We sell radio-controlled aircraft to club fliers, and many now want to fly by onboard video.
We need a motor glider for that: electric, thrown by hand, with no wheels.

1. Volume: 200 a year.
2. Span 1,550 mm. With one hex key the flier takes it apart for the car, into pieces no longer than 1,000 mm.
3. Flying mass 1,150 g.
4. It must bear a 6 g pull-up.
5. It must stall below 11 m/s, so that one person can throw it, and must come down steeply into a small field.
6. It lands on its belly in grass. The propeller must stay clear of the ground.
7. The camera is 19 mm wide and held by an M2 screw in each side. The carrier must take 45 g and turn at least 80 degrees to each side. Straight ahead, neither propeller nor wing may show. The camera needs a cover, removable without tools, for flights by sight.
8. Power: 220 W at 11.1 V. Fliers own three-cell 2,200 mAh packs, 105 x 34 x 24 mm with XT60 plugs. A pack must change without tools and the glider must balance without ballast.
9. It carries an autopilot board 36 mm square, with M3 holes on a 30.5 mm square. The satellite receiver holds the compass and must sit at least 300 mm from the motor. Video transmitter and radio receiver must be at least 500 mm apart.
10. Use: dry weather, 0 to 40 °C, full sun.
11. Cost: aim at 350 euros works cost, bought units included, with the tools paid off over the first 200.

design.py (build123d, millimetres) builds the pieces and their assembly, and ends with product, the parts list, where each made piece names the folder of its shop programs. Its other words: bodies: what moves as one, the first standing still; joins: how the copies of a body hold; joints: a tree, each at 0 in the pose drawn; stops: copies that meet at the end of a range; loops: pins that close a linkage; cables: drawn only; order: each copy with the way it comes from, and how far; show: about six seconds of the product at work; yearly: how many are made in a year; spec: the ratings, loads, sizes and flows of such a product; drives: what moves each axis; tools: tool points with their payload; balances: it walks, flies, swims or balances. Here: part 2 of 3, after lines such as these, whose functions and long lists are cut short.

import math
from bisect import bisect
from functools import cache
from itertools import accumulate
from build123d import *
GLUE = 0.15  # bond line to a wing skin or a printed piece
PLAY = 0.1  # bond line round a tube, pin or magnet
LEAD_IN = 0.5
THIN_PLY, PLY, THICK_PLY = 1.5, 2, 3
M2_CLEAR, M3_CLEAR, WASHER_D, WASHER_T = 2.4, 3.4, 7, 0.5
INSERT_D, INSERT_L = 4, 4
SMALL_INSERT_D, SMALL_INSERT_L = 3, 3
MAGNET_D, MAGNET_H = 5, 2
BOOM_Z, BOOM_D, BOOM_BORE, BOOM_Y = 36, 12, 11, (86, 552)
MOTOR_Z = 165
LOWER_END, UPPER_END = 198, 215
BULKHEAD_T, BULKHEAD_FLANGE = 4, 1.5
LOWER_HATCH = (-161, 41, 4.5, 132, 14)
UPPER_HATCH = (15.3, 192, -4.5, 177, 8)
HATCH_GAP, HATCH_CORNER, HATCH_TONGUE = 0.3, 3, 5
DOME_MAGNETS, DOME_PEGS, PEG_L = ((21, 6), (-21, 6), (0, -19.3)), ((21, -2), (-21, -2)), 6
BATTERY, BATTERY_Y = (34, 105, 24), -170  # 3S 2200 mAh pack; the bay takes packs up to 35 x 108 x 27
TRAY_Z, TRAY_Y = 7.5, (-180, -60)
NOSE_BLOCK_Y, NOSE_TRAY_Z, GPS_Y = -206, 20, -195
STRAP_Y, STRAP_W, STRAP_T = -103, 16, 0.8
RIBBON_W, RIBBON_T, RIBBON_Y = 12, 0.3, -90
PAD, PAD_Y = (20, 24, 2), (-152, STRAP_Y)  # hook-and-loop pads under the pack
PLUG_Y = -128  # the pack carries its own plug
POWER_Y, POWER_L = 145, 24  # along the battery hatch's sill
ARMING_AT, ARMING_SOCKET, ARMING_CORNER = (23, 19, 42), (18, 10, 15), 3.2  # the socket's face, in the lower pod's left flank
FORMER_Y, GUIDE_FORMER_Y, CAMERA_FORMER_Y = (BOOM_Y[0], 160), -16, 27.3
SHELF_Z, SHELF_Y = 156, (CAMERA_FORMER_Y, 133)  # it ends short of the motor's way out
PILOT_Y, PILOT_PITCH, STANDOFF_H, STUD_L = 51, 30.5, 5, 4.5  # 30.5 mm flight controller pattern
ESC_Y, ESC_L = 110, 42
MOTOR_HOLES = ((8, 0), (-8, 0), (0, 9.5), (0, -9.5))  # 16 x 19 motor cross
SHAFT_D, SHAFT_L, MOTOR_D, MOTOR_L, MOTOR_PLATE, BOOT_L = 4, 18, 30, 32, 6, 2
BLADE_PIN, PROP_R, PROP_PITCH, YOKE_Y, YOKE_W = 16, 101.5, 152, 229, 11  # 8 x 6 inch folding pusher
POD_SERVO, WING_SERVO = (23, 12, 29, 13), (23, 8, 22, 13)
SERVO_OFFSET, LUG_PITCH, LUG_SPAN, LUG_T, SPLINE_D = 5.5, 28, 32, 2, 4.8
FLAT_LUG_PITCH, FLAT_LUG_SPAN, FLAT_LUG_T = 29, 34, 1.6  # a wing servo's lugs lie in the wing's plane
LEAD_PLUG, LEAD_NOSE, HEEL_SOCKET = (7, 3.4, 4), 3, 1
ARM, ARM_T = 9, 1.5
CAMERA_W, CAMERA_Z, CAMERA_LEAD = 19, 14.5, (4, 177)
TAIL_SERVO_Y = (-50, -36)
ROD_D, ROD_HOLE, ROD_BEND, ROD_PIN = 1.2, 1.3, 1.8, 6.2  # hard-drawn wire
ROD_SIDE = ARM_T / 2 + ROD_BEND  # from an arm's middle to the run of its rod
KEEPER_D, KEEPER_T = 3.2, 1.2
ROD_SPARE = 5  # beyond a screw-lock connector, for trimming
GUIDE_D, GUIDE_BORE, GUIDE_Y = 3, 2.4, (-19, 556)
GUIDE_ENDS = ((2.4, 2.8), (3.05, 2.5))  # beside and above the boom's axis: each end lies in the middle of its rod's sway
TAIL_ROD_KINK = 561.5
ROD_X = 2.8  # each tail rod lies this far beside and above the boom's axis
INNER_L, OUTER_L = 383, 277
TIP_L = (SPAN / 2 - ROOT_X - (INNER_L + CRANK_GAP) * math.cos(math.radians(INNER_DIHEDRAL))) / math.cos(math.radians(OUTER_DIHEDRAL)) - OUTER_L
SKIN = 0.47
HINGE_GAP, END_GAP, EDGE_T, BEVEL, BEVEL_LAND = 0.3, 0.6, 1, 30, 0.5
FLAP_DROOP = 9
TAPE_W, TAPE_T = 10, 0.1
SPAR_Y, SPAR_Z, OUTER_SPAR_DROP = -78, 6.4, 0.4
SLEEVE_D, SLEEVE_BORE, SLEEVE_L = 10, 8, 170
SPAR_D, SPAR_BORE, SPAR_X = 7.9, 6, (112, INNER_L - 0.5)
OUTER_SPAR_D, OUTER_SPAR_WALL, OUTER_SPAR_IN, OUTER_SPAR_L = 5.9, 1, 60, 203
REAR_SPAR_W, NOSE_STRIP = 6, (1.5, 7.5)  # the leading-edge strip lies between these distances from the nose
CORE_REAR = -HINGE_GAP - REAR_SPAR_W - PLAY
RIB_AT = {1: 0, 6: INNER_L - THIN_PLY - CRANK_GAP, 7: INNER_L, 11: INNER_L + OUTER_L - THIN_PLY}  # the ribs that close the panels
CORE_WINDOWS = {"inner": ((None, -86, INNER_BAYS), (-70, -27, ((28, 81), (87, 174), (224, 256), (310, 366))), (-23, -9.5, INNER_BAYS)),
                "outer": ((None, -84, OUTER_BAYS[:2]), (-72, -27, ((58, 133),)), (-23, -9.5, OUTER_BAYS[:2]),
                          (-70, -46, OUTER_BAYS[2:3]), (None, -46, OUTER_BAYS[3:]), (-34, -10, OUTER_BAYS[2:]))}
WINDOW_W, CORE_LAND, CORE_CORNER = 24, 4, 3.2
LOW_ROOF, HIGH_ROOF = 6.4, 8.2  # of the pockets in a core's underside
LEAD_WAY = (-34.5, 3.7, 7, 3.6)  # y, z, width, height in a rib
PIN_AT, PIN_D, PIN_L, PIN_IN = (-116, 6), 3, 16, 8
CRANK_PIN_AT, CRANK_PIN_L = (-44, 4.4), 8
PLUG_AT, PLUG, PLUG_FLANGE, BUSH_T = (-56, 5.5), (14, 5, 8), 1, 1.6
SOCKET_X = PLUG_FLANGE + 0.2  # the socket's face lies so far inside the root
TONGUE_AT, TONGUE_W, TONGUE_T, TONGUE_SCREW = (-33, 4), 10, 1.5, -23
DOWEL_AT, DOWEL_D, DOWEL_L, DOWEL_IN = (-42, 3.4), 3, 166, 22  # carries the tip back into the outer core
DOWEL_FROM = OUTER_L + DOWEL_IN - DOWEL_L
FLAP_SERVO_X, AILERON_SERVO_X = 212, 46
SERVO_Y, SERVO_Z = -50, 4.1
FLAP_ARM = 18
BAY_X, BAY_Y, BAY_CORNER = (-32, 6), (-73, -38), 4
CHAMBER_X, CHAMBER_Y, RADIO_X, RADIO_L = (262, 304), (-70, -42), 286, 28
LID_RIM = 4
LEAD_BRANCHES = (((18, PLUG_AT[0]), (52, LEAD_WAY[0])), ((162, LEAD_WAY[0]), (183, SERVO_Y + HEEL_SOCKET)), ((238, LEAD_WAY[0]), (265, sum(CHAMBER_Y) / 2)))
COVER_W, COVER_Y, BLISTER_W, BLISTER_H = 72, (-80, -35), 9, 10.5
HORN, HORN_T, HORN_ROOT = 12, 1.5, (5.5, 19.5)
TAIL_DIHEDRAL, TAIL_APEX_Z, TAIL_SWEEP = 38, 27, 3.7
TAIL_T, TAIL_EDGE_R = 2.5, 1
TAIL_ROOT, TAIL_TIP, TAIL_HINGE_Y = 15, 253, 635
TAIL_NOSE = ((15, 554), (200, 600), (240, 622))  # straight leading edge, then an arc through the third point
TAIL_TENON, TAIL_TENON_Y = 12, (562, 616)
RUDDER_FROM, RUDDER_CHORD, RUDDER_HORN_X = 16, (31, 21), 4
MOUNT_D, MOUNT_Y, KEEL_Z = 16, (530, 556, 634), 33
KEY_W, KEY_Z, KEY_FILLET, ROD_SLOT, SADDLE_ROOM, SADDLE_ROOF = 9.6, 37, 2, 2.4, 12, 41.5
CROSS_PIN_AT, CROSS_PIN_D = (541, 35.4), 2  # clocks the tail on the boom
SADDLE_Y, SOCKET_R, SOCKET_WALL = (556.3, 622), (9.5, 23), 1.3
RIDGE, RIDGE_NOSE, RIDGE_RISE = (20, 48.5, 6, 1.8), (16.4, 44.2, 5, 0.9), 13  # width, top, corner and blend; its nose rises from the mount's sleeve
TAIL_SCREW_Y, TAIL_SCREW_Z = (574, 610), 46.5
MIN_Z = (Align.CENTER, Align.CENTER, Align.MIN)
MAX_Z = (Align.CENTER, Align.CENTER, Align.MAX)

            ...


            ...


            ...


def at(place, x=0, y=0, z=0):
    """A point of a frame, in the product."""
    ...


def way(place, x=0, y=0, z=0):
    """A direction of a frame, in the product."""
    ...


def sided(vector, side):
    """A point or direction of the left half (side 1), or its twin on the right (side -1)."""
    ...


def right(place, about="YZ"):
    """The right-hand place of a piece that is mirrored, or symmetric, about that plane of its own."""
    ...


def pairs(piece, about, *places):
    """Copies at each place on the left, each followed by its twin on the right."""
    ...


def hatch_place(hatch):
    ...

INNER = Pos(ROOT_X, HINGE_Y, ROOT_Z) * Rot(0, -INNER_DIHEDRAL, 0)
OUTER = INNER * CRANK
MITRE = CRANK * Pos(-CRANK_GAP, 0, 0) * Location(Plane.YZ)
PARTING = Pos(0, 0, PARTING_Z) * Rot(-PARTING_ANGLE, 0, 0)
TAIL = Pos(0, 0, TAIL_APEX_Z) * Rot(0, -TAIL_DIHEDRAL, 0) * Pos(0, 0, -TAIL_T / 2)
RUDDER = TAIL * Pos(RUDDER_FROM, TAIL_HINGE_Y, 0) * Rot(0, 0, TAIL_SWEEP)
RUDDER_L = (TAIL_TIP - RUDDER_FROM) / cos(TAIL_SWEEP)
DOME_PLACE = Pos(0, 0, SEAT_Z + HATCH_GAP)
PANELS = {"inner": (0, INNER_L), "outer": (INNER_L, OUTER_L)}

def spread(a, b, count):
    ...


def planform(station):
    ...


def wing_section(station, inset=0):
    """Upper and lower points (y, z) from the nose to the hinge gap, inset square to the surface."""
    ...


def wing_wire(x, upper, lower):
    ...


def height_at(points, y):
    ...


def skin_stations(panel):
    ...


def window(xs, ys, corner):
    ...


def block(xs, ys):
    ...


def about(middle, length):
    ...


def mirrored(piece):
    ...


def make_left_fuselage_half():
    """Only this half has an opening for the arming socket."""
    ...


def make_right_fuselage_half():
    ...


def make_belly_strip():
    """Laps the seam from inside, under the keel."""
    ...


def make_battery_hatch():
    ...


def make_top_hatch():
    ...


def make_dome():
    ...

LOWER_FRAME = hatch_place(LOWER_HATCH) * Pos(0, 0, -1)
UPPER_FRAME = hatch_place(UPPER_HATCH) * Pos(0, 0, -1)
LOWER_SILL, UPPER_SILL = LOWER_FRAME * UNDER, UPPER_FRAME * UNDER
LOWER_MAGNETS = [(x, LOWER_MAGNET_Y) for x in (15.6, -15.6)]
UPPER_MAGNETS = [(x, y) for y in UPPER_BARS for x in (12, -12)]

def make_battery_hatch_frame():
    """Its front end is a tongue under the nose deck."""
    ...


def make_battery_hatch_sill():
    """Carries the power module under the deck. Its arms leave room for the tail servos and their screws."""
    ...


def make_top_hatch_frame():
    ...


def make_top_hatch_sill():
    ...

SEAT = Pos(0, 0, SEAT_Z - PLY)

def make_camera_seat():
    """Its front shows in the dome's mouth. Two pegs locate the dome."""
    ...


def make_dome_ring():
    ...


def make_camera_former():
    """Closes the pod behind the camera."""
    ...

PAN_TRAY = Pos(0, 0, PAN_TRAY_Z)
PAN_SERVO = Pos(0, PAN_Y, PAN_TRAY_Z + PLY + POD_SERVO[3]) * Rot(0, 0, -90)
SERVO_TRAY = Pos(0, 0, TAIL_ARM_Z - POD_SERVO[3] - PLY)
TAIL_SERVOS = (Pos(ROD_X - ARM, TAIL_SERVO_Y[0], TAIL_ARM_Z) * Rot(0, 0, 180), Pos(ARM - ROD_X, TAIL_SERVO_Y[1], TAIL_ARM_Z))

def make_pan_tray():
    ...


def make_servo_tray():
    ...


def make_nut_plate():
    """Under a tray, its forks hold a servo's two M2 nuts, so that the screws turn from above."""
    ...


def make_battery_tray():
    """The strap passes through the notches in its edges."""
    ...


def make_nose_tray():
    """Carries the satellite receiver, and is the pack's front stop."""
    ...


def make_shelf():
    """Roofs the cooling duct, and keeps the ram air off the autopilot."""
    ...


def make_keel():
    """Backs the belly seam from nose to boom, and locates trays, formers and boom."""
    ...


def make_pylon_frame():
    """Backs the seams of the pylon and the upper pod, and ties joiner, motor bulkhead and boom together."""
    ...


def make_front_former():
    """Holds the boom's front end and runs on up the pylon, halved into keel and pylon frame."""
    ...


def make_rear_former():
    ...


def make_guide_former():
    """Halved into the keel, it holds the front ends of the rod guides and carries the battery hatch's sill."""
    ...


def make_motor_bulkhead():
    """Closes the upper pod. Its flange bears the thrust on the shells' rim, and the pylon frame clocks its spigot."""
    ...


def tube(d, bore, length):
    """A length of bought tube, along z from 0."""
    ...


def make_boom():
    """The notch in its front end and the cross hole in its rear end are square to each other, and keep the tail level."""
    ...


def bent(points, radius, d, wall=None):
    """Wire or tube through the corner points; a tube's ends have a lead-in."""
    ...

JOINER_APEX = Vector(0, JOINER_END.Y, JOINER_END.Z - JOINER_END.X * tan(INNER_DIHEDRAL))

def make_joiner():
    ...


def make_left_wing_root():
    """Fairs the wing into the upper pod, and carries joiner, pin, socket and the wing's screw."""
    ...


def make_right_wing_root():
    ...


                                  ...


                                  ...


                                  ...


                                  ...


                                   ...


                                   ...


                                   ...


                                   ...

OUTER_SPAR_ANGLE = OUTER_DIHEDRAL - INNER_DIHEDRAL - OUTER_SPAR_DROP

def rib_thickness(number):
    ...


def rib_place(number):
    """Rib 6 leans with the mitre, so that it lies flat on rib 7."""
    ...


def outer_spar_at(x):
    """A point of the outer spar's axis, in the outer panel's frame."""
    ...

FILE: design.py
def make_rib(number):
    """The ribs at the root (1), the crank (6 and 7) and the tip (11), drawn flat."""
    station, thickness = RIB_AT[number], rib_thickness(number)
    upper, lower = wing_section(station + thickness, SKIN + GLUE)
    with BuildPart() as rib:
        with BuildSketch():
            add(Plane.YZ.to_local_coords(Face(wing_wire(0, upper, lower))))
            add(block((NOSE_STRIP[1] + PLAY - planform(station + thickness)[0], CORE_REAR), (-10, 20)), mode=Mode.INTERSECT)
            if number == 1:
                with Locations((SPAR_Y, SPAR_Z)):
                    Circle((SLEEVE_D + PLAY) / 2, mode=Mode.SUBTRACT)
                    Rectangle(6, 10, align=(Align.CENTER, Align.MAX), mode=Mode.SUBTRACT)
                with Locations(PIN_AT):
                    Circle((PIN_D + PLAY) / 2, mode=Mode.SUBTRACT)
                with Locations(PLUG_AT):
                    Rectangle(PLUG[0] + PLAY, PLUG[1] + PLAY, mode=Mode.SUBTRACT)
                with Locations((TONGUE_AT[0], TONGUE_AT[1] + TONGUE_T / 2)):
                    Rectangle(TONGUE_W + PLAY, TONGUE_T + PLAY, mode=Mode.SUBTRACT)
            elif number == 11:
                with Locations(DOWEL_AT):
                    Circle((DOWEL_D + PLAY) / 2, mode=Mode.SUBTRACT)
            else:
                with Locations((SPAR_Y, outer_spar_at(0).Z + (thickness / 2 * tan(OUTER_SPAR_ANGLE) if number == 6 else 0))):
                    Circle(((SPAR_D if number == 6 else OUTER_SPAR_D) + 1.5 * PLAY) / 2, mode=Mode.SUBTRACT)
                with Locations(CRANK_PIN_AT):
                    Circle((PIN_D + PLAY) / 2, mode=Mode.SUBTRACT)
                with Locations(LEAD_WAY[:2]):
                    SlotOverall(*LEAD_WAY[2:], mode=Mode.SUBTRACT)
        extrude(amount=thickness / 2, both=True)
    return rib.part


@cache
def wing_inside(panel):
    """The room between a panel's skins, less their bond lines."""
    return Solid.make_loft([wing_wire(x, *wing_section(station, SKIN + GLUE)) for x, station in skin_stations(panel)])


def wing_band(panel, xs, front, rear=None):
    """A band along a panel seen from above, between two distances from the nose; the core's runs back to the rear spar."""
    def along_nose(behind): return [(x, behind - planform(station)[0]) for x, station in skin_stations(panel)]
    ahead = along_nose(front)
    aft = along_nose(rear) if rear else [(x, CORE_REAR) for x, _ in (ahead[0], ahead[-1])]
    with BuildSketch() as band:
        with BuildLine():
            Spline(*ahead)
            Spline(*aft) if rear else Line(*aft)
            for k in (0, -1):
                Line(ahead[k], aft[k])
        make_face()
        add(block(xs, (-200, 0)), mode=Mode.INTERSECT)
    return band.sketch


def nose_strip_outline(panel):
    return wing_band(panel, (0, PANELS[panel][1] - (0.4 if panel == "inner" else 0)), *NOSE_STRIP)


@cache
def nose_strip(panel):
    """Both skins lap on to it, behind their seam."""
    with BuildPart() as part:
        add(wing_inside(panel))
        extrude(nose_strip_outline(panel), 20, both=True, mode=Mode.INTERSECT)
    return part.part


def make_left_inner_nose_strip(): return nose_strip("inner")
def make_left_outer_nose_strip(): return nose_strip("outer")
def make_right_inner_nose_strip(): return mirrored(nose_strip("inner"))
def make_right_outer_nose_strip(): return mirrored(nose_strip("outer"))


CORE_MITRE = MITRE * Pos(0, 0, -THIN_PLY - PLAY)


def core_outline(panel):
    xs = (PLY + PLAY, CORE_MITRE.position.X) if panel == "inner" else (THIN_PLY + PLAY, OUTER_L - THIN_PLY - PLAY)
    return wing_band(panel, xs, NOSE_STRIP[1] + PLAY)


def core_windows(panel):
    """Lightening windows, and a relief where a spar's groove steps down or ends."""
    def nose(x): return NOSE_STRIP[1] + CORE_LAND - planform(PANELS[panel][0] + x)[0]
    with BuildSketch() as windows:
        for front, rear, bays in CORE_WINDOWS[panel]:
            for xs in bays:
                fronts = [front or nose(x) for x in xs]
                lanes = math.ceil((rear - fronts[0]) / WINDOW_W)
                for lane in range(lanes):
                    ahead, behind = ([y + (rear + CORE_LAND - y) * (lane + k) / lanes - k * CORE_LAND for y in fronts] for k in (0, 1))
                    Polygon(*zip(xs, ahead), *zip(xs[::-1], behind[::-1]), align=None)
        end, d = (SLEEVE_L, SLEEVE_D) if panel == "inner" else (OUTER_SPAR_L, OUTER_SPAR_D)
        add(block((end - 4, end + 7), about(SPAR_Y, d + 1.4)))
        fillet(windows.vertices(), CORE_CORNER)
    return windows.sketch


def core_grooves(panel):
    """The seats of the tubes, open below: both ends of the axis, and the width."""
    if panel == "inner":
        return [(Vector(x0, SPAR_Y, SPAR_Z), Vector(x1, SPAR_Y, SPAR_Z), d) for x0, x1, d in ((-5, SLEEVE_L + 1, SLEEVE_D + PLAY), (SLEEVE_L, INNER_L + 5, SPAR_D + 2 * PLAY))]
    return [(outer_spar_at(-5), outer_spar_at(OUTER_SPAR_L + 1), OUTER_SPAR_D + 2 * PLAY), (Vector(DOWEL_FROM - 6, *DOWEL_AT), Vector(OUTER_L + 5, *DOWEL_AT), DOWEL_D + PLAY)]


def core_pockets(panel):
    """Pockets in a core's underside for servo, radio unit, leads and fittings: the height of the roof, and the outline."""
    y, _, width, _ = LEAD_WAY
    servo = FLAP_SERVO_X if panel == "inner" else AILERON_SERVO_X
    with BuildSketch() as high:
        add(window([servo + x for x in BAY_X], (SPAR_Y + 2, BAY_Y[1] + 0.6), CORE_CORNER))
        if panel == "inner":
            add(window((-5, 22), about(PLUG_AT[0], PLUG[0] + 4), CORE_CORNER))
            add(window((-5, PIN_L - PIN_IN + 2), about(PIN_AT[0], width), CORE_CORNER))
    with BuildSketch() as low:
        if panel == "inner":
            add(window((-5, PLY + 10), about(TONGUE_AT[0], TONGUE_W + 7), CORE_CORNER))
            add(window(CHAMBER_X, CHAMBER_Y, CORE_CORNER))
            add(window((INNER_L - 11, INNER_L + 5), (CRANK_PIN_AT[0] - 4, y + width / 2), CORE_CORNER))
            for start, end in (*LEAD_BRANCHES, (LEAD_BRANCHES[0][1], (INNER_L - 5, y))):
                SlotCenterPoint((Vector(start) + Vector(end)) / 2, end, width)
        else:
            add(window((-5, servo + BAY_X[0] + 7), (CRANK_PIN_AT[0] - 9, y + width / 2), CORE_CORNER))
    return (LOW_ROOF, low.sketch), (HIGH_ROOF, high.sketch)


@cache
def core(panel):
    """A lattice of rigid foam, glued to both skins: it is the spar's web, and keeps the skins from buckling."""
    with BuildPart() as part:
        add(wing_inside(panel))
        extrude(core_outline(panel), 20, both=True, mode=Mode.INTERSECT)
        if panel == "inner":
            split(bisect_by=Plane(CORE_MITRE), keep=Keep.BOTTOM)
        extrude(core_windows(panel), 20, both=True, mode=Mode.SUBTRACT)
        for start, end, width in core_grooves(panel):
            with BuildSketch(Plane(start, x_dir=(0, 1, 0), z_dir=end - start)):
                Circle(width / 2)
                Rectangle(width, 10, align=(Align.CENTER, Align.MAX))
            extrude(amount=(end - start).length, mode=Mode.SUBTRACT)
        for roof, outline in core_pockets(panel):
            extrude(outline, roof, dir=(0, 0, 1), mode=Mode.SUBTRACT)
    return part.part


def make_left_inner_core(): return core("inner")
def make_left_outer_core(): return core("outer")
def make_right_inner_core(): return mirrored(core("inner"))
def make_right_outer_core(): return mirrored(core("outer"))


def make_wing_tongue():
    """Its head lies behind the root rib."""
    with BuildPart() as tongue:
        with BuildSketch():
            add(window((TONGUE_SCREW - 5, PLY + 6), (-TONGUE_W / 2, TONGUE_W / 2), 4))
            add(window((PLY + PLAY / 2, PLY + 7), (-TONGUE_W / 2 - 3, TONGUE_W / 2 + 3), 1))
            with Locations((TONGUE_SCREW, 0)):
                SlotOverall(M3_CLEAR + 1, M3_CLEAR, mode=Mode.SUBTRACT)
        extrude(amount=TONGUE_T)
    return tongue.part


def strip(sections):
    """A strip lofted along x through four- or five-cornered sections."""
    with BuildPart() as part:
        for x, corners in sections:
            with BuildSketch(Plane.YZ.offset(x)):
                Polygon(*corners, align=None)
        loft()
    return part.part


def rear_spar(panel):
    """Closes a panel between its skins, ahead of the hinge."""
    front, floor = -HINGE_GAP - REAR_SPAR_W, SKIN + GLUE
    end = PANELS[panel][1] - (0.15 if panel == "inner" else 0)
    tops = [(min(x, end), wing_section(station, SKIN + GLUE)[0]) for x, station in skin_stations(panel)]
    return strip([(x, [(front, floor), (-HINGE_GAP, floor), (-HINGE_GAP, height_at(top, -HINGE_GAP)), (front, height_at(top, front))]) for x, top in tops])


def make_left_inner_rear_spar(): return rear_spar("inner")
def make_left_outer_rear_spar(): return rear_spar("outer")
def make_right_inner_rear_spar(): return mirrored(rear_spar("inner"))
def make_right_outer_rear_spar(): return mirrored(rear_spar("outer"))


TIP = OUTER * Pos(OUTER_L + GLUE, 0, 0)


@cache
def make_left_wing_tip():
    stations = [(TIP_L - GLUE) * sin(a) for a in spread(0, 70, 9)]
    stations = [x * (TIP_L - GLUE) / stations[-1] for x in stations]
    with BuildPart() as tip:
        add(Solid.make_loft([wing_wire(x, *wing_section(INNER_L + OUTER_L + GLUE + x)) for x in stations]))
        with BuildSketch(Plane.YZ):  # for the dowel
            with Locations(DOWEL_AT):
                Circle((DOWEL_D + PLAY) / 2)
        extrude(amount=DOWEL_IN + 0.5, mode=Mode.SUBTRACT)
    return tip.part


def make_tip_dowel():
    return slug(DOWEL_D, DOWEL_L, 0.3)


def make_right_wing_tip():
    return mirrored(make_left_wing_tip())


def horn_slot(x):
    with BuildSketch() as slot:
        add(window((x - (HORN_T + PLAY) / 2, x + (HORN_T + PLAY) / 2), (HORN_ROOT[0] + 0.2, HORN_ROOT[1] - 0.2), 0.78))
    return slot.sketch


def surface(rows, bevel, horn_x):
    """A control surface through rows of (x, thickness, chord), flat underneath, with its nose leaning back by bevel."""
    sections = [(x, [(HINGE_GAP, 0), (chord, 0), (chord, EDGE_T), (HINGE_GAP + (thick - BEVEL_LAND) * tan(bevel), thick), (HINGE_GAP, BEVEL_LAND)][:5 if bevel else 4]) for x, thick, chord in rows]
    with BuildPart() as part:
        add(strip(sections))
        extrude(horn_slot(horn_x), 10, both=True, mode=Mode.SUBTRACT)
    return part.part


def surface_rows(start, x0, x1, count):
    return [(x, planform(start + x)[2] - 0.15, planform(start + x)[3]) for x in spread(x0, x1, count)]


@cache
def make_left_flap():
    return surface(surface_rows(0, END_GAP, INNER_L - END_GAP, 4), 0, FLAP_SERVO_X)


@cache
def make_left_aileron():
    return surface(surface_rows(INNER_L, END_GAP, OUTER_L + TIP_L, 10), BEVEL, AILERON_SERVO_X)


@cache
def make_left_ruddervator():
    return surface([(0, TAIL_T, RUDDER_CHORD[0]), (RUDDER_L, TAIL_T, RUDDER_CHORD[1])], BEVEL, RUDDER_HORN_X)


def make_right_flap(): return mirrored(make_left_flap())
def make_right_aileron(): return mirrored(make_left_aileron())
def make_right_ruddervator(): return mirrored(make_left_ruddervator())


def tape(length, droop=0):
    """Hinge tape under a gap, about its middle."""
    half = TAPE_W / 2
    top = [(-half, 0), (0, 0), (half * cos(droop), -half * sin(droop))]
    with BuildPart() as part:
        with BuildSketch(Plane.YZ):
            Polygon(*[(y, z - TAPE_T) for y, z in top], *top[::-1], align=None)
        extrude(amount=length / 2, both=True)
    return part.part


def make_flap_tape(): return tape(INNER_L - 6, FLAP_DROOP)
def make_aileron_tape(): return tape(OUTER_L + TIP_L - 12)
def make_tail_tape(): return tape(RUDDER_L - 16)


def horn(outline, hole):
    with BuildPart() as part:
        with BuildSketch():
            add(outline)
            with Locations(hole):
                Circle(ROD_HOLE / 2, mode=Mode.SUBTRACT)
        extrude(amount=HORN_T / 2, both=True)
    return part.part


def horn_outline(side, face, depth):
    """A horn whose shoulders bear at the two heights of face, with a tab to the two heights of depth and its hole square to the hinge; side is 1 above and -1 below."""
    (y0, y1), eye = HORN_ROOT, 2.4
    with BuildSketch() as outline:
        with BuildLine():
            Polyline((eye * cos(45), side * (HORN + eye * sin(45))), (y1 + 1, face[1] + side), (y1 + 1, face[1]), (y1 - 1, face[1]), (y1 - 1, depth[1]), (y0 + 1, depth[0]),
                     (y0 + 1, face[0]), (y0, face[0]), (y0, face[0] + side), (-eye * cos(30), side * (HORN - eye * sin(30))))
            ThreePointArc((-eye * cos(30), side * (HORN - eye * sin(30))), (-eye * cos(60), side * (HORN + eye * sin(60))), (eye * cos(45), side * (HORN + eye * sin(45))))
        make_face()
    return outline.sketch


def make_wing_horn():
    return horn(horn_outline(-1, (0, 0), (2.6, 1.4)), (0, -HORN))


def make_tail_horn():
    nose = HINGE_GAP + (TAIL_T - BEVEL_LAND) * tan(BEVEL)
    top = [TAIL_T + PLAY - (y - nose) * (TAIL_T - EDGE_T) / (RUDDER_CHORD[0] - nose) for y in HORN_ROOT]
    return horn(horn_outline(1, top, (0.2, 0.2)), (0, HORN))


def wing_link(arm, droop):
    """The holes of a servo's arm and its horn, in the panel's frame."""
    return Vector(0, SERVO_Y + ARM * sin(arm), SERVO_Z - ARM * cos(arm)), Vector(0, -HORN * sin(droop), -HORN * cos(droop))


FLAP_LINK, AILERON_LINK = wing_link(FLAP_ARM, FLAP_DROOP), wing_link(0, 0)


def wing_rod_path(link):
    """Hooked into the servo's arm, and straight through the horn's connector; one rod serves left and right."""
    return [Vector(x, y, 0) for x, y in ((ROD_SIDE - ROD_PIN, 0), (ROD_SIDE, 0), (ROD_SIDE, (link[1] - link[0]).length + ROD_SPARE))]


def make_flap_rod():
    return bent(wing_rod_path(FLAP_LINK), ROD_BEND, ROD_D)


def make_aileron_rod():
    return bent(wing_rod_path(AILERON_LINK), ROD_BEND, ROD_D)


def wing_rod_place(link):
    run = link[1] - link[0]
    return Pos(link[0]) * Rot(math.degrees(math.atan2(run.Z, run.Y)), 0, 0)


FLAT_LUGS = [(-WING_SERVO[3], side * FLAT_LUG_PITCH / 2) for side in (1, -1)]
SERVO_FRAME_T = HIGH_ROOF - PLAY - SERVO_Z - FLAT_LUG_T / 2


def make_servo_frame():
    """Glued to the roof of a core's pocket, it takes a wing servo's two lug screws. The lugs bear on z = 0."""
    length, _, height, lugs = WING_SERVO
    ys = about(0, BAY_Y[1] - BAY_Y[0] + 1)
    with BuildPart() as frame:
        with BuildSketch(Plane.XY.offset(SERVO_FRAME_T)):
            add(window((BAY_X[0] + PLAY, 7 - lugs), ys, CORE_CORNER))
        extrude(amount=-1.8)
        with BuildSketch():
            add(block(about(-lugs, 7), ys))
        extrude(amount=SERVO_FRAME_T)
        with BuildSketch():
            add(block((-height - 0.5, 0), about(0, length + 0.4)))
            with Locations(FLAT_LUGS):
                Circle(SMALL_INSERT_D / 2)
        extrude(amount=SERVO_FRAME_T, mode=Mode.SUBTRACT)
    return frame.part


def make_chamber_lid():
    """Carries a radio unit, with a cooling slot ahead of it and one behind."""
    with BuildPart() as plate:
        with BuildSketch():
            add(window((CHAMBER_X[0] - LID_RIM, CHAMBER_X[1] + LID_RIM), (CHAMBER_Y[0] - LID_RIM, CHAMBER_Y[1] + LID_RIM), 4))
            with Locations((RADIO_X, sum(CHAMBER_Y) / 2)), GridLocations(0, 25, 1, 2):
                SlotOverall(RADIO_L, 3, mode=Mode.SUBTRACT)
        extrude(amount=0.25, both=True)
    return plate.part


def blister(inset=0):
    """The fairing over a servo's arm, hanging under z = 0 and running on past the cover."""
    rows = ((2, 0.02), (12, 0.6), (22, 0.92), (32, 1), (45, 1), (57 + inset, 1))
    with BuildPart() as body:
        for y, size in rows:
            with BuildSketch(Plane.XZ.offset(-COVER_Y[0] - y)):
                with Locations((0, 2)):
                    Ellipse(BLISTER_W * (0.4 + 0.6 * size) - inset, 2 + BLISTER_H * size - inset)
        loft()
    return body.part


def make_servo_cover():
    with BuildPart() as cover:
        with Locations((0, sum(COVER_Y) / 2, 0)):
            Box(COVER_W, COVER_Y[1] - COVER_Y[0], SKIN, align=MAX_Z)
        add(blister())
        add(blister(SKIN - 0.05), mode=Mode.SUBTRACT)
        split(bisect_by=Plane.XY, keep=Keep.BOTTOM)
        split(bisect_by=Plane.XZ.offset(-COVER_Y[1]), keep=Keep.TOP)
    return cover.part


# ================================================================ tail
def tail_hinge(x):
    """A tail panel's rear edge at x."""
    return x, TAIL_HINGE_Y + (x - RUDDER_FROM) * tan(TAIL_SWEEP) - HINGE_GAP


def tail_outline():
    root, corner, bulge = TAIL_NOSE
    with BuildSketch() as outline:
        with BuildLine():
            Polyline(tail_hinge(TAIL_TIP), tail_hinge(TAIL_ROOT), (TAIL_ROOT, TAIL_TENON_Y[1]), (TAIL_TENON, TAIL_TENON_Y[1]), (TAIL_TENON, TAIL_TENON_Y[0]),
                     (TAIL_ROOT, TAIL_TENON_Y[0]), root, corner)
            ThreePointArc(corner, bulge, tail_hinge(TAIL_TIP))
        make_face()
        with Locations((TAIL_ROOT - 1.1, TAIL_TENON_Y[0] - 1.1), (TAIL_ROOT - 1.1, TAIL_TENON_Y[1] + 1.1)):  # reliefs at the tenon's shoulders
            Circle(1.7, mode=Mode.SUBTRACT)
    return outline.sketch


def make_tail_panel():
    """The same on both faces, so that one panel serves left and right."""
    with BuildPart() as panel:
        extrude(tail_outline(), TAIL_T / 2, both=True)
        nose = [e for e in panel.edges() if abs(e.center().Z) > 1 and e.length > 30 and e.center().X > 50 and e.center().Y < TAIL_HINGE_Y]
        fillet(nose, TAIL_EDGE_R)
    return panel.part


def make_tail_mount():
    """A sleeve on the boom's end, running on as a keel under the saddle."""
    front, shoulder, end = MOUNT_Y
    with BuildPart() as mount:
        with BuildSketch(Plane.XZ.offset(-front)):
            with Locations((0, BOOM_Z)):
                Circle(MOUNT_D / 2)
        extrude(amount=front - end)
        with BuildSketch(Plane.XY.offset(KEEL_Z)) as flats:  # a key stays, which stiffens the keel and lines up the saddle
            with Locations((0, shoulder)):
                Rectangle(30, 100, align=(Align.CENTER, Align.MIN))
                Rectangle(KEY_W, SADDLE_Y[1] - shoulder, align=(Align.CENTER, Align.MIN), mode=Mode.SUBTRACT)
            fillet(flats.vertices().group_by(Axis.Y)[0].sort_by(Axis.X)[1:3], KEY_FILLET)
        extrude(amount=MOUNT_D, mode=Mode.SUBTRACT)
        with Locations((0, shoulder, KEY_Z)):
            Box(30, 100, 30, align=(Align.CENTER, Align.MIN, Align.MIN), mode=Mode.SUBTRACT)
        with BuildSketch(Plane.XZ.offset(-front)):
            with Locations((0, BOOM_Z)):
                Circle((BOOM_D + PLAY) / 2)
        extrude(amount=front - BOOM_Y[1], mode=Mode.SUBTRACT)
        chamfer(mount.edges().group_by(Axis.Y)[0], LEAD_IN)
        with BuildSketch(Plane.XZ.offset(-BOOM_Y[1])):  # the rod guides end in these
            with Locations((0, BOOM_Z + GUIDE_ENDS[1][1])), GridLocations(2 * GUIDE_ENDS[1][0], 0, 2, 1):
                Circle((GUIDE_D + PLAY) / 2)
        extrude(amount=BOOM_Y[1] - shoulder, mode=Mode.SUBTRACT)
        with Locations((0, *CROSS_PIN_AT)):
            Cylinder((CROSS_PIN_D + PLAY / 2) / 2, 2 * MOUNT_D, rotation=(0, 90, 0), mode=Mode.SUBTRACT)
        with Locations([(0, y, KEY_Z) for y in TAIL_SCREW_Y]):
            Cylinder(INSERT_D / 2, 10, align=MAX_Z, mode=Mode.SUBTRACT)
    return mount.part


TAIL_HOLE = at(RUDDER, RUDDER_HORN_X, 0, HORN)
TAIL_AXIS = way(RUDDER, x=1)


def tail_rod_path(side):
    """From the servo's arm through the boom to the horn; side is 1 on the left."""
    y, z = TAIL_SERVO_Y[side < 0], BOOM_Z + ROD_X
    corner = TAIL_HOLE - TAIL_AXIS * ROD_SIDE
    points = [Vector(ROD_X, y - ROD_SPARE, z), Vector(ROD_X, TAIL_ROD_KINK, z), corner, corner + TAIL_AXIS * ROD_PIN]
    return [sided(p, side) for p in points]


def make_left_tail_rod():
    return bent(tail_rod_path(1), ROD_BEND, ROD_D)


def make_right_tail_rod():
    return bent(tail_rod_path(-1), ROD_BEND, ROD_D)


def saddle_section(width, top, corner, blend):
    with BuildSketch() as outline:
        add(block(about(0, width), (KEEL_Z, top)))
        fillet(outline.vertices().group_by(Axis.Y)[-1], corner)
        for angle in (TAIL_DIHEDRAL, 180 - TAIL_DIHEDRAL):
            add(Pos(0, TAIL_APEX_Z) * Rot(0, 0, angle) * block(SOCKET_R, about(0, TAIL_T + 2 * (PLAY + SOCKET_WALL))))
        fillet([v for v in outline.vertices() if abs(abs(v.X) - width / 2) < 0.01 and KEEL_Z + 3 < v.Y < top - corner - 1], blend)
    return outline.sketch


def make_tail_saddle():
    """A ridge over the pushrods, blended into a socket for each panel. It lifts off the rods."""
    (front, end), (first, second) = SADDLE_Y, TAIL_SCREW_Y
    with BuildPart() as saddle:
        for y, ridge in ((front, RIDGE_NOSE), (front + RIDGE_RISE, RIDGE)):
            with BuildSketch(Plane.XZ.offset(-y)):
                add(saddle_section(*ridge))
        loft()
        extrude(Plane.XZ.offset(-end) * saddle_section(*RIDGE), end - front - RIDGE_RISE, dir=(0, -1, 0))
        for place in (TAIL, right(TAIL, "XY") * Pos(0, 0, -TAIL_T)):
            for depth, (y0, y1) in ((TAIL_ROOT, (front - 1, end + 1)), (TAIL_TENON, TAIL_TENON_Y)):
                with Locations(place * Pos(depth - PLAY, y0 - PLAY, TAIL_T / 2)):
                    Box(30, y1 - y0 + 2 * PLAY, TAIL_T + 2 * PLAY, align=(Align.MIN, Align.MIN, Align.CENTER), mode=Mode.SUBTRACT)
        with BuildSketch(Plane.XZ.offset(-front)):  # clears the keel and its key
            with Locations((0, BOOM_Z)):
                Circle(MOUNT_D / 2 + 0.2)
            with Locations((0, KEEL_Z)):
                Rectangle(30, 30, align=(Align.CENTER, Align.MIN), mode=Mode.SUBTRACT)
            with Locations((0, KEY_Z)):
                Rectangle(KEY_W + 0.4, 6, align=(Align.CENTER, Align.MAX))
        extrude(amount=front - end, mode=Mode.SUBTRACT)
        with BuildSketch(Plane.YZ):  # hollow but for a pillar at each screw, whose rear slopes so that it prints
            for y0, y1 in ((front - 10, first - 5), (first + 4, second - 5), (second + 4, end + 10)):
                Polygon((y0, KEEL_Z - 4), (y1, KEEL_Z - 4), (y1, SADDLE_ROOF), (y0 + SADDLE_ROOF - KEY_Z, SADDLE_ROOF), (y0, KEY_Z), align=None)
        extrude(amount=SADDLE_ROOM / 2, both=True, mode=Mode.SUBTRACT)
        for side in (1, -1):  # slots for the rods, open below
            kink, corner = tail_rod_path(side)[1:3]
            with BuildSketch(Plane(kink, x_dir=Vector(0, 0, 1).cross(corner - kink), z_dir=corner - kink)):
                Circle(ROD_SLOT / 2)
                Rectangle(ROD_SLOT, 20, align=(Align.CENTER, Align.MAX))
            extrude(amount=(corner - kink).length, mode=Mode.SUBTRACT)
        with Locations([(0, y, TAIL_SCREW_Z) for y in TAIL_SCREW_Y]):
            Cylinder(WASHER_D / 2 + 0.2, 5, align=MIN_Z, mode=Mode.SUBTRACT)
            Cylinder(M3_CLEAR / 2, TAIL_SCREW_Z - KEEL_Z, align=MAX_Z, mode=Mode.SUBTRACT)
    return saddle.part


# ================================================================ camera
CRADLE_FLOOR, CHEEK = (-0.5, 2.4), 1.8


def make_camera_cradle():
    """Keyed on the pan servo's arm, which points aft."""
    low, high = CRADLE_FLOOR
    with BuildPart() as cradle:
        with BuildSketch(Plane.XY.offset(low)):
            Rectangle(CAMERA_W + 2 * (PLAY + CHEEK), 14)
        extrude(amount=high - low)
        with BuildSketch(Plane.YZ.offset(CAMERA_W / 2 + PLAY), Plane.YZ.offset(-CAMERA_W / 2 - PLAY - CHEEK)):
            Polygon((-7, high), (7, high), (7, CAMERA_Z + 3.5), (0, CAMERA_Z + 3.5), (-3.5, CAMERA_Z), align=None)
            with Locations((0, CAMERA_Z)):
                Circle(3.5)
                Circle(M2_CLEAR / 2, mode=Mode.SUBTRACT)
        extrude(amount=CHEEK)
        with BuildSketch(Plane.XY.offset(low)):
            add(Rot(0, 0, 90) * arm_outline(PLAY))
        extrude(amount=ARM_T / 2 - low, mode=Mode.SUBTRACT)
        Cylinder(M2_CLEAR / 2, 10, mode=Mode.SUBTRACT)
    return cradle.part


# ================================================================ bought units
def servo(size, cap, lugs):
    """A servo's case about its output: the arm's middle is z = 0, the case runs toward -x."""
    length, thick, height, middle = size
    with BuildPart() as case:
        with BuildSketch(Plane.XY.offset(-height)):
            with Locations((-SERVO_OFFSET, 0)):
                RectangleRounded(length, thick, 0.8)
        extrude(amount=height - cap)
        add(Pos(-SERVO_OFFSET, 0, -middle) * lugs)
        with BuildSketch(Plane.XY.offset(-middle)):  # gear cap
            Circle(thick / 2 - 0.3)
        extrude(amount=middle - 3)
        with Locations((-thick / 2, 0, -middle)):
            Cylinder(2.6, middle - 4.5, align=MIN_Z)
        with Locations((0, 0, -3)):
            Cylinder(SPLINE_D / 2 + 0.03, 5, align=MAX_Z, mode=Mode.SUBTRACT)
    return case.part


def lug_plate(span, width, pitch, thickness):
    with BuildPart() as lugs:
        with BuildSketch():
            RectangleRounded(span, width, 0.8)
            with GridLocations(pitch, 0, 2, 1):
                Circle(M2_CLEAR / 2, mode=Mode.SUBTRACT)
        extrude(amount=thickness)
    return lugs.part


def with_socket(body, place):
    """A unit with the socket for a lead's plug, whose frame is place."""
    with BuildPart() as part:
        add(body)
        extrude(place * key_outline(*LEAD_PLUG[:2], PLAY), -LEAD_NOSE - 0.2, dir=way(place, z=1), mode=Mode.SUBTRACT)
    return part.part


HEEL = Pos(HEEL_SOCKET, 0, -WING_SERVO[2]) * Rot(180, 0, 0)
BOARD_END = Pos(-RADIO_L / 2, 0, 3.1) * Location(Plane((0, 0, 0), (0, 1, 0), (-1, 0, 0)))


def make_pod_servo():
    return servo(POD_SERVO, 7.5, lug_plate(LUG_SPAN, POD_SERVO[1], LUG_PITCH, LUG_T))


def make_wing_servo():
    lugs = Rot(90, 0, 0) * Pos(0, 0, -FLAT_LUG_T / 2) * lug_plate(FLAT_LUG_SPAN, 6, FLAT_LUG_PITCH, FLAT_LUG_T)
    return with_socket(servo(WING_SERVO, 4, lugs), HEEL)


def arm_outline(gap=0):
    with BuildSketch() as outline:
        Circle(3.4 + gap)
        Polygon((0, -2.6 - gap), (ARM, -1.8 - gap), (ARM, 1.8 + gap), (0, 2.6 + gap), align=None)
        with Locations((ARM, 0)):
            Circle(1.8 + gap)
    return outline.sketch


def make_servo_output():
    """Splined shaft with its arm, which points along +x."""
    with BuildPart() as output:
        extrude(arm_outline(), ARM_T / 2, both=True)
        Cylinder(3.4, 2.9, align=MAX_Z)
        Cylinder(SPLINE_D / 2, 7.9, align=MAX_Z)
        with Locations((0, 0, ARM_T / 2)):
            Hole(1, 6)
            with Locations((ARM, 0)):
                Hole(ROD_HOLE / 2, ARM_T)
    return output.part


def make_keeper():
    return tube(KEEPER_D, ROD_D - 0.04, KEEPER_T)


def make_rod_connector():
    """Screw-lock connector: it swivels in a servo's arm (whose middle is z = 0), and its set screw bears on the rod."""
    with BuildPart() as connector:
        with Locations((0, 0, ARM_T / 2 + 0.05)):
            Cylinder(1.9, 5.4, align=MIN_Z)
            Cylinder(ROD_D / 2, ARM_T + KEEPER_T + 0.15, align=MAX_Z)
        with Locations((0, 0, ROD_SIDE)):
            Cylinder(ROD_HOLE / 2, 5, rotation=(90, 0, 0), mode=Mode.SUBTRACT)
            Cylinder(1, 5, align=MIN_Z, mode=Mode.SUBTRACT)
    return connector.part


def make_set_screw():
    with BuildPart() as part:
        Cylinder(1, 3, align=MAX_Z)
        with BuildSketch():
            RegularPolygon(0.45, 6, major_radius=False)
        extrude(amount=-1.2, mode=Mode.SUBTRACT)
    return part.part


def make_rod_guide():
    return tube(GUIDE_D, GUIDE_BORE, GUIDE_Y[1] - GUIDE_Y[0])

def make_motor_stator():
    """A fixed can round the bell, with the wound teeth and the leads' boot on its far end; the mounting face is z = 0 and the shaft points to +z."""
    with BuildPart() as stator:
        Cylinder(MOTOR_D / 2, MOTOR_L, align=MAX_Z)
        with Locations((0, 0, -MOTOR_PLATE)):
            Cylinder(MOTOR_D / 2 - 0.6, MOTOR_L - MOTOR_PLATE - 2, align=MAX_Z, mode=Mode.SUBTRACT)
        with Locations((0, 0, -MOTOR_L)):
            Cylinder(5, MOTOR_L - MOTOR_PLATE - 3.5, align=MIN_Z)
            with Locations((0, 7, 0)):
                Box(11, 4.5, BOOT_L, align=MAX_Z)
        with BuildSketch(Plane.XY.offset(4 - MOTOR_L)):
            with PolarLocations(7.6, 12):
                Rectangle(6.6, 2.2)
        extrude(amount=16)
        Cylinder(SHAFT_D / 2 + 0.02, MOTOR_L - 1, align=MAX_Z, mode=Mode.SUBTRACT)
        with Locations(*MOTOR_HOLES):
            Cylinder(1.5, MOTOR_PLATE, align=MAX_Z, mode=Mode.SUBTRACT)
        with PolarLocations(10.5, 4, 45):  # vents in both ends, in line with the bulkhead's outlets
            Cylinder(3, MOTOR_PLATE, align=MAX_Z, mode=Mode.SUBTRACT)
        with Locations((0, 0, -MOTOR_L)), PolarLocations(10, 5, 165, 210, endpoint=True):
            Cylinder(3, 2, align=MIN_Z, mode=Mode.SUBTRACT)
    return stator.part


def make_motor_rotor():
    with BuildPart() as rotor:
        with Locations((0, 0, -MOTOR_PLATE - 1)):
            Cylinder(MOTOR_D / 2 - 1, MOTOR_L - MOTOR_PLATE - 4, align=MAX_Z)
            with Locations((0, 0, -2)):
                Cylinder(11.4, MOTOR_L, align=MAX_Z, mode=Mode.SUBTRACT)
            with PolarLocations(8, 6):
                Cylinder(2.4, 2, align=MAX_Z, mode=Mode.SUBTRACT)
            Cylinder(3.4, 0.9, align=MIN_Z)
        with Locations((0, 0, SHAFT_L)):
            Cylinder(SHAFT_D / 2, MOTOR_L + SHAFT_L - 1.5, align=MAX_Z)
        with Locations((0, 0, 0.1)):  # retaining ring
            Cylinder(3.4, 0.6, align=MIN_Z)
    return rotor.part


def make_collet():
    """About the yoke's middle: a slit head ahead of the yoke, and an M6 stem."""
    # The nut draws its cone into the yoke; both are drawn straight
    with BuildPart() as collet:
        with Locations((0, 0, -4)):
            Cylinder(5, 6, align=MAX_Z)
            Cylinder(3, 17, align=MIN_Z)
        with Locations((0, 0, -10)):
            Cylinder(SHAFT_D / 2, 10.2, align=MIN_Z, mode=Mode.SUBTRACT)
            Box(0.6, 12, 8, align=MIN_Z, mode=Mode.SUBTRACT)
    return collet.part


BLADE_ROOT, BLADE_HEEL = 6, 3.5


def make_yoke():
    """The floor of each fork stops its blade folded, and the fork's front wall stops it open."""
    with BuildPart() as yoke:
        with BuildSketch(Plane.XZ):
            add(window((-BLADE_PIN - 5, BLADE_PIN + 5), (-5.2, 4), 1.5))
        extrude(amount=YOKE_W / 2, both=True)
        with Locations((0, 0, -4)):
            Cylinder(5.2, 2, align=MAX_Z, mode=Mode.SUBTRACT)
        Cylinder(3.03, 12, mode=Mode.SUBTRACT)
        for turn in (0, 180):
            with Locations(Rot(0, 0, turn) * Pos(BLADE_PIN, 0, 0)):
                with Locations((-BLADE_HEEL - 0.03, 0, -BLADE_HEEL - 0.03)):
                    Box(20, BLADE_ROOT + 0.2, 20, align=(Align.MIN, Align.CENTER, Align.MIN), mode=Mode.SUBTRACT)
                Cylinder(1.03, YOKE_W, rotation=(90, 0, 0), mode=Mode.SUBTRACT)
    return yoke.part


def make_spinner_nut():
    with BuildPart() as nut:
        with BuildSketch(Plane.XZ):
            with BuildLine():
                Polyline((0, 10), (3, 10), (3, 0), (6, 0), (6, 8))
                TangentArc((6, 8), (0, 18), tangent=(0, 1))
                Line((0, 18), (0, 10))
            make_face()
        revolve(axis=Axis.Z)
        with Locations((0, 0, 12)):  # for a tommy bar
            Cylinder(1, 14, rotation=(90, 0, 0), mode=Mode.SUBTRACT)
    return nut.part


def make_blade():
    """Open, it lies along +x; its pin is the y axis. Its pusher pitch lets the motor turn the way that tightens the nut."""
    with BuildPart() as blade:
        for x, chord, thick in ((7, 5.6, 4), (18, 13, 2.6), (34, 19, 2.1), (54, 18, 1.7), (72, 13, 1.3), (PROP_R - BLADE_PIN, 5, 0.9)):
            with BuildSketch(Plane.YZ.offset(x)):
                Ellipse(chord / 2, thick / 2, rotation=-math.degrees(math.atan(PROP_PITCH / (2 * math.pi * (BLADE_PIN + x)))))
        loft()
        with BuildSketch(Plane.XZ):
            Circle(BLADE_HEEL)
            Rectangle(8, 2 * BLADE_HEEL, align=(Align.MIN, Align.CENTER))
            Circle(1.03, mode=Mode.SUBTRACT)
        extrude(amount=BLADE_ROOT / 2, both=True)
    return blade.part


def make_battery():
    with BuildPart() as pack:
        Box(*BATTERY, align=(Align.CENTER, Align.MIN, Align.MIN))
        fillet(pack.edges().filter_by(Axis.Y), 3)
    return pack.part


def make_fixing_pad():
    with BuildPart() as pad:
        Box(*PAD, align=MIN_Z)
    return pad.part


def make_battery_strap():
    """Round the pack and under the tray; the pack's underside is z = 0."""
    half, high = BATTERY[0] / 2, BATTERY[2]
    with BuildPart() as strap:
        with BuildSketch(Plane.XZ):
            for t, mode in ((STRAP_T, Mode.ADD), (0, Mode.SUBTRACT)):
                add(window((-half - t, half + t), (-t, high + t), 3 + t), mode=mode)
                add(window((-12.6 - t, 12.6 + t), (-PAD[2] - PLY - t, 6), 0.3 + t), mode=mode)
        extrude(amount=STRAP_W / 2, both=True)
    return strap.part


def make_pull_ribbon():
    """Glued to the tray, it passes under the pack's rear end and lies on top: a pull peels the pack off its pads and lifts it. The tray's top is z = 0."""
    rear, top = BATTERY_Y + BATTERY[1] - RIBBON_Y, PAD[2] + BATTERY[2]
    with BuildPart() as ribbon:
        with BuildSketch(Plane.YZ):
            add(block((0, rear + RIBBON_T), (0, top + RIBBON_T)))
            add(block((-1, rear), (RIBBON_T, top)), mode=Mode.SUBTRACT)
        extrude(amount=RIBBON_W / 2, both=True)
    return ribbon.part


def unit(size, *blocks, holes=()):
    """An electronic unit: its board, with blocks (x, y, length, width, height) for chips, cans and sockets."""
    with BuildPart() as board:
        with BuildSketch():
            RectangleRounded(size[0], size[1], 1.5)
            if holes:
                with Locations(*holes):
                    Circle(1.6, mode=Mode.SUBTRACT)
        extrude(amount=size[2])
        for x, y, *block in blocks:
            with Locations((x, y, size[2])):
                Box(*block, align=MIN_Z)
    return board.part


PILOT_HOLES = [(x * PILOT_PITCH / 2, y * PILOT_PITCH / 2) for x in (1, -1) for y in (1, -1)]


def make_autopilot():
    """All its sockets face up, under the top hatch."""
    return unit((36, 36, 1.6), (0, -1, 10, 10, 1.4), (-8, -8, 4, 4, 1), (8, -8, 2.5, 2.5, 1), (0, 14, 22, 7, 6), (15, 0, 5, 18, 3), (-15, 0, 5, 18, 3), (0, -15, 18, 5, 3), holes=PILOT_HOLES)


def make_power_module():
    """Its blade fuse lies between the two inputs, and pulls out forward."""
    terminals = [(x, y, 5, 4, 4) for x in (9.5, -9.5) for y in (10, -10)]
    return unit((26, POWER_L, 1.6), (0, -7, 11, 10, 5), (4.5, 3, 6, 6, 4), (-4.5, 3, 5, 5, 5), (-4, 10, 4.4, 4, 4), *terminals)


def make_speed_controller():
    return unit((22, ESC_L, 4), (0, 4, 20, 28, 3), (-6, -15, 6.5, 9, 5), (6, -15, 6.5, 9, 5))


def make_satellite_receiver():
    return unit((18, 18, 2.5), (0, 0, 15, 15, 4))


def make_video_transmitter():
    return with_socket(unit((RADIO_L, 22, 1.6), (0, 0, 16, 18, 3.5), (-12, 0, 4, 9, 3), (11.5, 0, 3, 14, 1.5)), BOARD_END)


def make_radio_receiver():
    return with_socket(unit((RADIO_L, 16, 1.6), (0, 0, 12, 12, 2), (-12, 0, 4, 8, 3), (11, 0, 3, 9, 1.5)), BOARD_END)


def make_standoff():
    """Tapped standoff, with a stud through the shelf."""
    with BuildPart() as standoff:
        with BuildSketch():
            RegularPolygon(2.5, 6, major_radius=False)
        extrude(amount=STANDOFF_H)
        Cylinder(1.5, STUD_L, align=MAX_Z)
        with Locations((0, 0, STANDOFF_H)):
            Hole(1.5, STANDOFF_H - 0.8)
    return standoff.part


def make_camera():
    """19 mm camera about its side screws, looking toward -y."""
    with BuildPart() as camera:
        Box(CAMERA_W, 14, CAMERA_W)
        fillet(camera.edges().filter_by(Axis.Y), 2)
        with BuildSketch(Plane.XZ.offset(7)):
            Circle(6)
        extrude(amount=9)
        with BuildSketch(Plane.XZ.offset(16)):
            Circle(4.2)
        extrude(amount=-1, mode=Mode.SUBTRACT)
        with Locations(Plane.YZ.offset(CAMERA_W / 2 - 2), Plane.YZ.offset(2 - CAMERA_W / 2)):
            Cylinder(1, 4, mode=Mode.SUBTRACT)
    return camera.part


def key_outline(width, height, gap=0):
    x, y = width / 2 - 1 + gap, height / 2 - 1 + gap
    with BuildSketch() as outline:
        Polygon((-x, 0), (-x + y, -y), (x, -y), (x, y), (-x + y, y), align=None)
    return outline.sketch


def connector(width, height, length, nose, lead_in=0, flange=0):
    """A keyed connector along z from 0; nose is the length of its plug, or less than 0 for a socket."""
    with BuildPart() as body:
        Box(width, height, length, align=MIN_Z)
        if flange:
            Box(width + 2, height + 2, flange, align=MAX_Z)
        extrude(key_outline(width, height, 0 if nose > 0 else PLAY), nose + flange, dir=(0, 0, -1), mode=Mode.ADD if nose > 0 else Mode.SUBTRACT)
        if lead_in:
            end = body.faces().sort_by(Axis.Z)[0]
            chamfer((end.outer_wire() if nose > 0 else end.inner_wires()[0]).edges(), lead_in)
    return body.part


def make_wing_plug(): return connector(*PLUG, 4, 0.7, PLUG_FLANGE)
def make_wing_socket(): return connector(*PLUG, -4.2, LEAD_IN)
def make_lead_plug(): return connector(*LEAD_PLUG, LEAD_NOSE)
def make_battery_plug(): return connector(16, 8, 9, 6)
def make_battery_socket(): return connector(16, 8, 15, -6.2)
def make_arming_plug(): return connector(16, 8, 9, 6)


def make_arming_socket():
    """A panel socket along z from its face; its leads are soldered to one side."""
    with BuildPart() as socket:
        with BuildSketch():
            RectangleRounded(*ARMING_SOCKET[:2], ARMING_CORNER)
        extrude(amount=ARMING_SOCKET[2])
        extrude(key_outline(16, 8, PLAY), 6.2, dir=(0, 0, 1), mode=Mode.SUBTRACT)
    return socket.part


def make_socket_bush():
    """Sponge tape round a wing socket, which lets it float to meet the plug."""
    with BuildPart() as bush:
        with BuildSketch():
            RectangleRounded(PLUG[0] + 2 * BUSH_T, PLUG[1] + 2 * BUSH_T, BUSH_T)
            Rectangle(*PLUG[:2], mode=Mode.SUBTRACT)
        extrude(amount=PLUG[2])
    return bush.part


def screw(d, length, head, high):
    """A round-headed screw: it bears on z = 0, and its shank points to -z."""
    with BuildPart() as part:
        Cylinder(head / 2, high, align=MIN_Z)
        fillet(part.edges().sort_by(Axis.Z)[-1], high * 0.6)
        Cylinder(d / 2, length, align=MAX_Z)
        with BuildSketch(Plane.XY.offset(high)):
            RegularPolygon(d / 3, 6, major_radius=False)
        extrude(amount=-high * 0.6, mode=Mode.SUBTRACT)
    return part.part


def make_m2_screw(length): return screw(2, length, 4, 1.6)
def make_m3_screw(length): return screw(3, length, 5.7, 1.65)
def make_washer(): return tube(WASHER_D, 3.2, WASHER_T)


def nut(d, flats, high, collar=0):
    with BuildPart() as part:
        with BuildSketch():
            RegularPolygon(flats / 2, 6, major_radius=False)
        extrude(amount=high)
        if collar:
            Cylinder(flats / 2 - 0.1, high + collar, align=MIN_Z)
        Hole(d / 2)
    return part.part


def make_m2_nut(): return nut(2, 4, 1.6)
def make_m2_lock_nut(): return nut(2, 4, 1.6, 0.6)
def make_m3_nut(): return nut(3, 5.5, 2.4)


def threaded_insert(d, thread_d, length):
    with BuildPart() as insert:
        Cylinder(d / 2, length, align=MAX_Z)
        Cylinder(thread_d / 2, length, align=MAX_Z, mode=Mode.SUBTRACT)
    return insert.part


def make_insert(): return threaded_insert(INSERT_D, 3, INSERT_L)
def make_lug_insert(): return threaded_insert(SMALL_INSERT_D, 2, SMALL_INSERT_L)


def slug(d, length, edge):
    with BuildPart() as part:
        Cylinder(d / 2, length, align=MIN_Z)
        chamfer(part.edges().filter_by(GeomType.CIRCLE), edge)
    return part.part


def make_magnet(): return slug(MAGNET_D, MAGNET_H, 0.15)
def make_incidence_pin(): return slug(PIN_D, PIN_L, 0.3)
def make_crank_pin(): return slug(PIN_D, CRANK_PIN_L, 0.3)
def make_dome_peg(): return slug(PIN_D, PEG_L, 0.3)
def make_cross_pin(): return slug(CROSS_PIN_D, MOUNT_D, 0.3)


# ================================================================ places
ALONG_X = Location(Plane.YZ)  # a piece's z along x, its x along y
ALONG_Y = Location(Plane((0, 0, 0), (1, 0, 0), (0, 1, 0)))
FORWARD = Location(Plane.XZ)
TURNED = Rot(0, 0, 180)
MOTOR = Pos(0, UPPER_END - BULKHEAD_T, MOTOR_Z) * ALONG_Y
YOKE = Pos(0, YOKE_Y, MOTOR_Z) * ALONG_Y
BLADES = [YOKE * Rot(0, 0, turn) * Pos(BLADE_PIN, 0, 0) for turn in (0, 180)]
PAN = Pos(PAN_SERVO.position)
POD_SERVOS = (*TAIL_SERVOS, PAN_SERVO)
LUGS = [servo_place * Pos(x - SERVO_OFFSET, 0, -POD_SERVO[3]) for servo_place in POD_SERVOS for x in (LUG_PITCH / 2, -LUG_PITCH / 2)]
DOME_RING = DOME_PLACE * Pos(0, 0, PLAY - HATCH_GAP)
BATTERY_Z = TRAY_Z + PLY + PAD[2]
BATTERY_TOP = BATTERY_Z + BATTERY[2]
BATTERY_PLUG = Pos(0, PLUG_Y, BATTERY_TOP + PAD[2] + 4)
ARMING = Pos(*ARMING_AT) * ALONG_X
GUIDE_FRONT, GUIDE_REAR = (Vector(x, y, BOOM_Z + z) for (x, z), y in zip(GUIDE_ENDS, GUIDE_Y))
GUIDE = Location(Plane(GUIDE_FRONT, z_dir=GUIDE_REAR - GUIDE_FRONT))
POWER = LOWER_SILL * Pos(0, POWER_Y, PLY)
SHELF_TOP = SHELF_Z + PLY
PILOT_TOP = SHELF_TOP + STANDOFF_H + 1.6
FLAP_BAY, AILERON_BAY = INNER * Pos(FLAP_SERVO_X, 0, 0), OUTER * Pos(AILERON_SERVO_X, 0, 0)
WING_SERVOS = [bay * Pos(0, SERVO_Y, SERVO_Z) * ALONG_X for bay in (FLAP_BAY, AILERON_BAY)]
WING_ARMS = [place * Rot(0, 0, arm - 90) for place, arm in zip(WING_SERVOS, (FLAP_ARM, 0))]
WING_LINKS = ((FLAP_BAY, FLAP_LINK), (AILERON_BAY, AILERON_LINK))
KEEPER_SIDE = -ARM_T / 2 - PLAY - KEEPER_T
HORN_CONNECTORS = [bay * wing_rod_place(link) * Pos(0, (link[1] - link[0]).length, 0) * Rot(0, 90, 0) for bay, link in WING_LINKS]
SET_SCREW = Pos(0, 0, ROD_SIDE + ROD_D / 2 + 3)
SERVO_FRAMES = [bay * Pos(0, SERVO_Y - SERVO_OFFSET, SERVO_Z + FLAT_LUG_T / 2) for bay in (FLAP_BAY, AILERON_BAY)]
WING_LUGS = [frame * Pos(*lug) * Rot(180, 0, 0) for frame in SERVO_FRAMES for lug in FLAT_LUGS]
WING_SOCKET = INNER * Pos(-SOCKET_X, *PLUG_AT) * ALONG_X * Rot(180, 0, 0)
CHAMBER = INNER * Pos(RADIO_X, sum(CHAMBER_Y) / 2, 0)
RADIOS = (CHAMBER, right(CHAMBER) * TURNED)
TAIL_HORN = RUDDER * Pos(RUDDER_HORN_X, 0, 0) * ALONG_X
WING_SCREW = INNER * Pos(TONGUE_SCREW, *TONGUE_AT)

if __name__ == "__main__":
    pod_servo, output, magnet, keeper, insert = make_pod_servo(), make_servo_output(), make_magnet(), make_keeper(), make_insert()
    washer, pad = make_washer(), make_fixing_pad()
    assembly = Compound(children=[
        Location() * make_left_fuselage_half(),  # Left fuselage half-1
        Location() * make_right_fuselage_half(),  # Right fuselage half-1
        hatch_place(LOWER_HATCH) * make_battery_hatch(),  # Battery hatch-1
        hatch_place(UPPER_HATCH) * make_top_hatch(),  # Top hatch-1
        DOME_PLACE * make_dome(),  # Dome-1
        LOWER_FRAME * make_battery_hatch_frame(),  # Battery hatch frame-1
        LOWER_SILL * make_battery_hatch_sill(),  # Battery hatch sill-1
        UPPER_FRAME * make_top_hatch_frame(),  # Top hatch frame-1
        UPPER_SILL * make_top_hatch_sill(),  # Top hatch sill-1
        DOME_RING * make_dome_ring(),  # Dome ring-1
        SEAT * make_camera_seat(),  # Camera seat-1
        *[place * Pos(x, y, 0) * magnet for place in (LOWER_FRAME, LOWER_SILL) for x, y in LOWER_MAGNETS],  # Magnet
        *[place * Pos(x, y, 0) * magnet for place in (UPPER_FRAME, UPPER_SILL) for x, y in UPPER_MAGNETS],  # Magnet
        *[place * Pos(x, y, 0) * magnet for place in (DOME_RING, SEAT) for x, y in DOME_MAGNETS],  # Magnet
        *[SEAT * Pos(x, y, 0) * make_dome_peg() for x, y in DOME_PEGS],  # Dome peg
        ALONG_X * make_keel(),  # Keel-1
        ALONG_X * make_pylon_frame(),  # Pylon frame-1
        Location() * make_belly_strip(),  # Belly strip-1
        Pos(0, CAMERA_FORMER_Y + PLY, 0) * FORWARD * make_camera_former(),  # Camera former-1
        Pos(0, 0, NOSE_TRAY_Z) * make_nose_tray(),  # Nose tray-1
        PAN_TRAY * make_pan_tray(),  # Pan tray-1
        SERVO_TRAY * make_servo_tray(),  # Servo tray-1
        *[place * Pos(-SERVO_OFFSET, 0, -POD_SERVO[3] - 2 * PLY) * make_nut_plate() for place in POD_SERVOS],  # Nut plate
        *[lug * Pos(0, 0, -PLY - 1.6) * make_m2_nut() for lug in LUGS],  # Servo nut
        Pos(0, 0, TRAY_Z) * make_battery_tray(),  # Battery tray-1
        Pos(0, 0, SHELF_Z) * make_shelf(),  # Shelf-1
        Pos(0, FORMER_Y[0] + THICK_PLY, 0) * FORWARD * make_front_former(),  # Front former-1
        Pos(0, FORMER_Y[1] + THICK_PLY, BOOM_Z) * FORWARD * make_rear_former(),  # Rear former-1
        Pos(0, GUIDE_FORMER_Y + PLY, 0) * FORWARD * make_guide_former(),  # Guide former-1
        Pos(0, UPPER_END, MOTOR_Z) * FORWARD * make_motor_bulkhead(),  # Motor bulkhead-1
        Pos(0, BOOM_Y[0], BOOM_Z) * ALONG_Y * make_boom(),  # Boom-1
        Pos(JOINER_APEX) * make_joiner(),  # Joiner-1
        INNER * make_left_wing_root(),  # Left wing root-1
        right(INNER) * make_right_wing_root(),  # Right wing root-1

        INNER * PARTING * make_left_inner_upper_skin(),  # Left inner upper skin-1
        INNER * PARTING * make_left_inner_lower_skin(),  # Left inner lower skin-1
        OUTER * PARTING * make_left_outer_upper_skin(),  # Left outer upper skin-1
        OUTER * PARTING * make_left_outer_lower_skin(),  # Left outer lower skin-1
        right(INNER * PARTING) * make_right_inner_upper_skin(),  # Right inner upper skin-1
        right(INNER * PARTING) * make_right_inner_lower_skin(),  # Right inner lower skin-1
        right(OUTER * PARTING) * make_right_outer_upper_skin(),  # Right outer upper skin-1
        right(OUTER * PARTING) * make_right_outer_lower_skin(),  # Right outer lower skin-1
        *pairs(make_rib(1), "XY", rib_place(1)),  # Rib 1
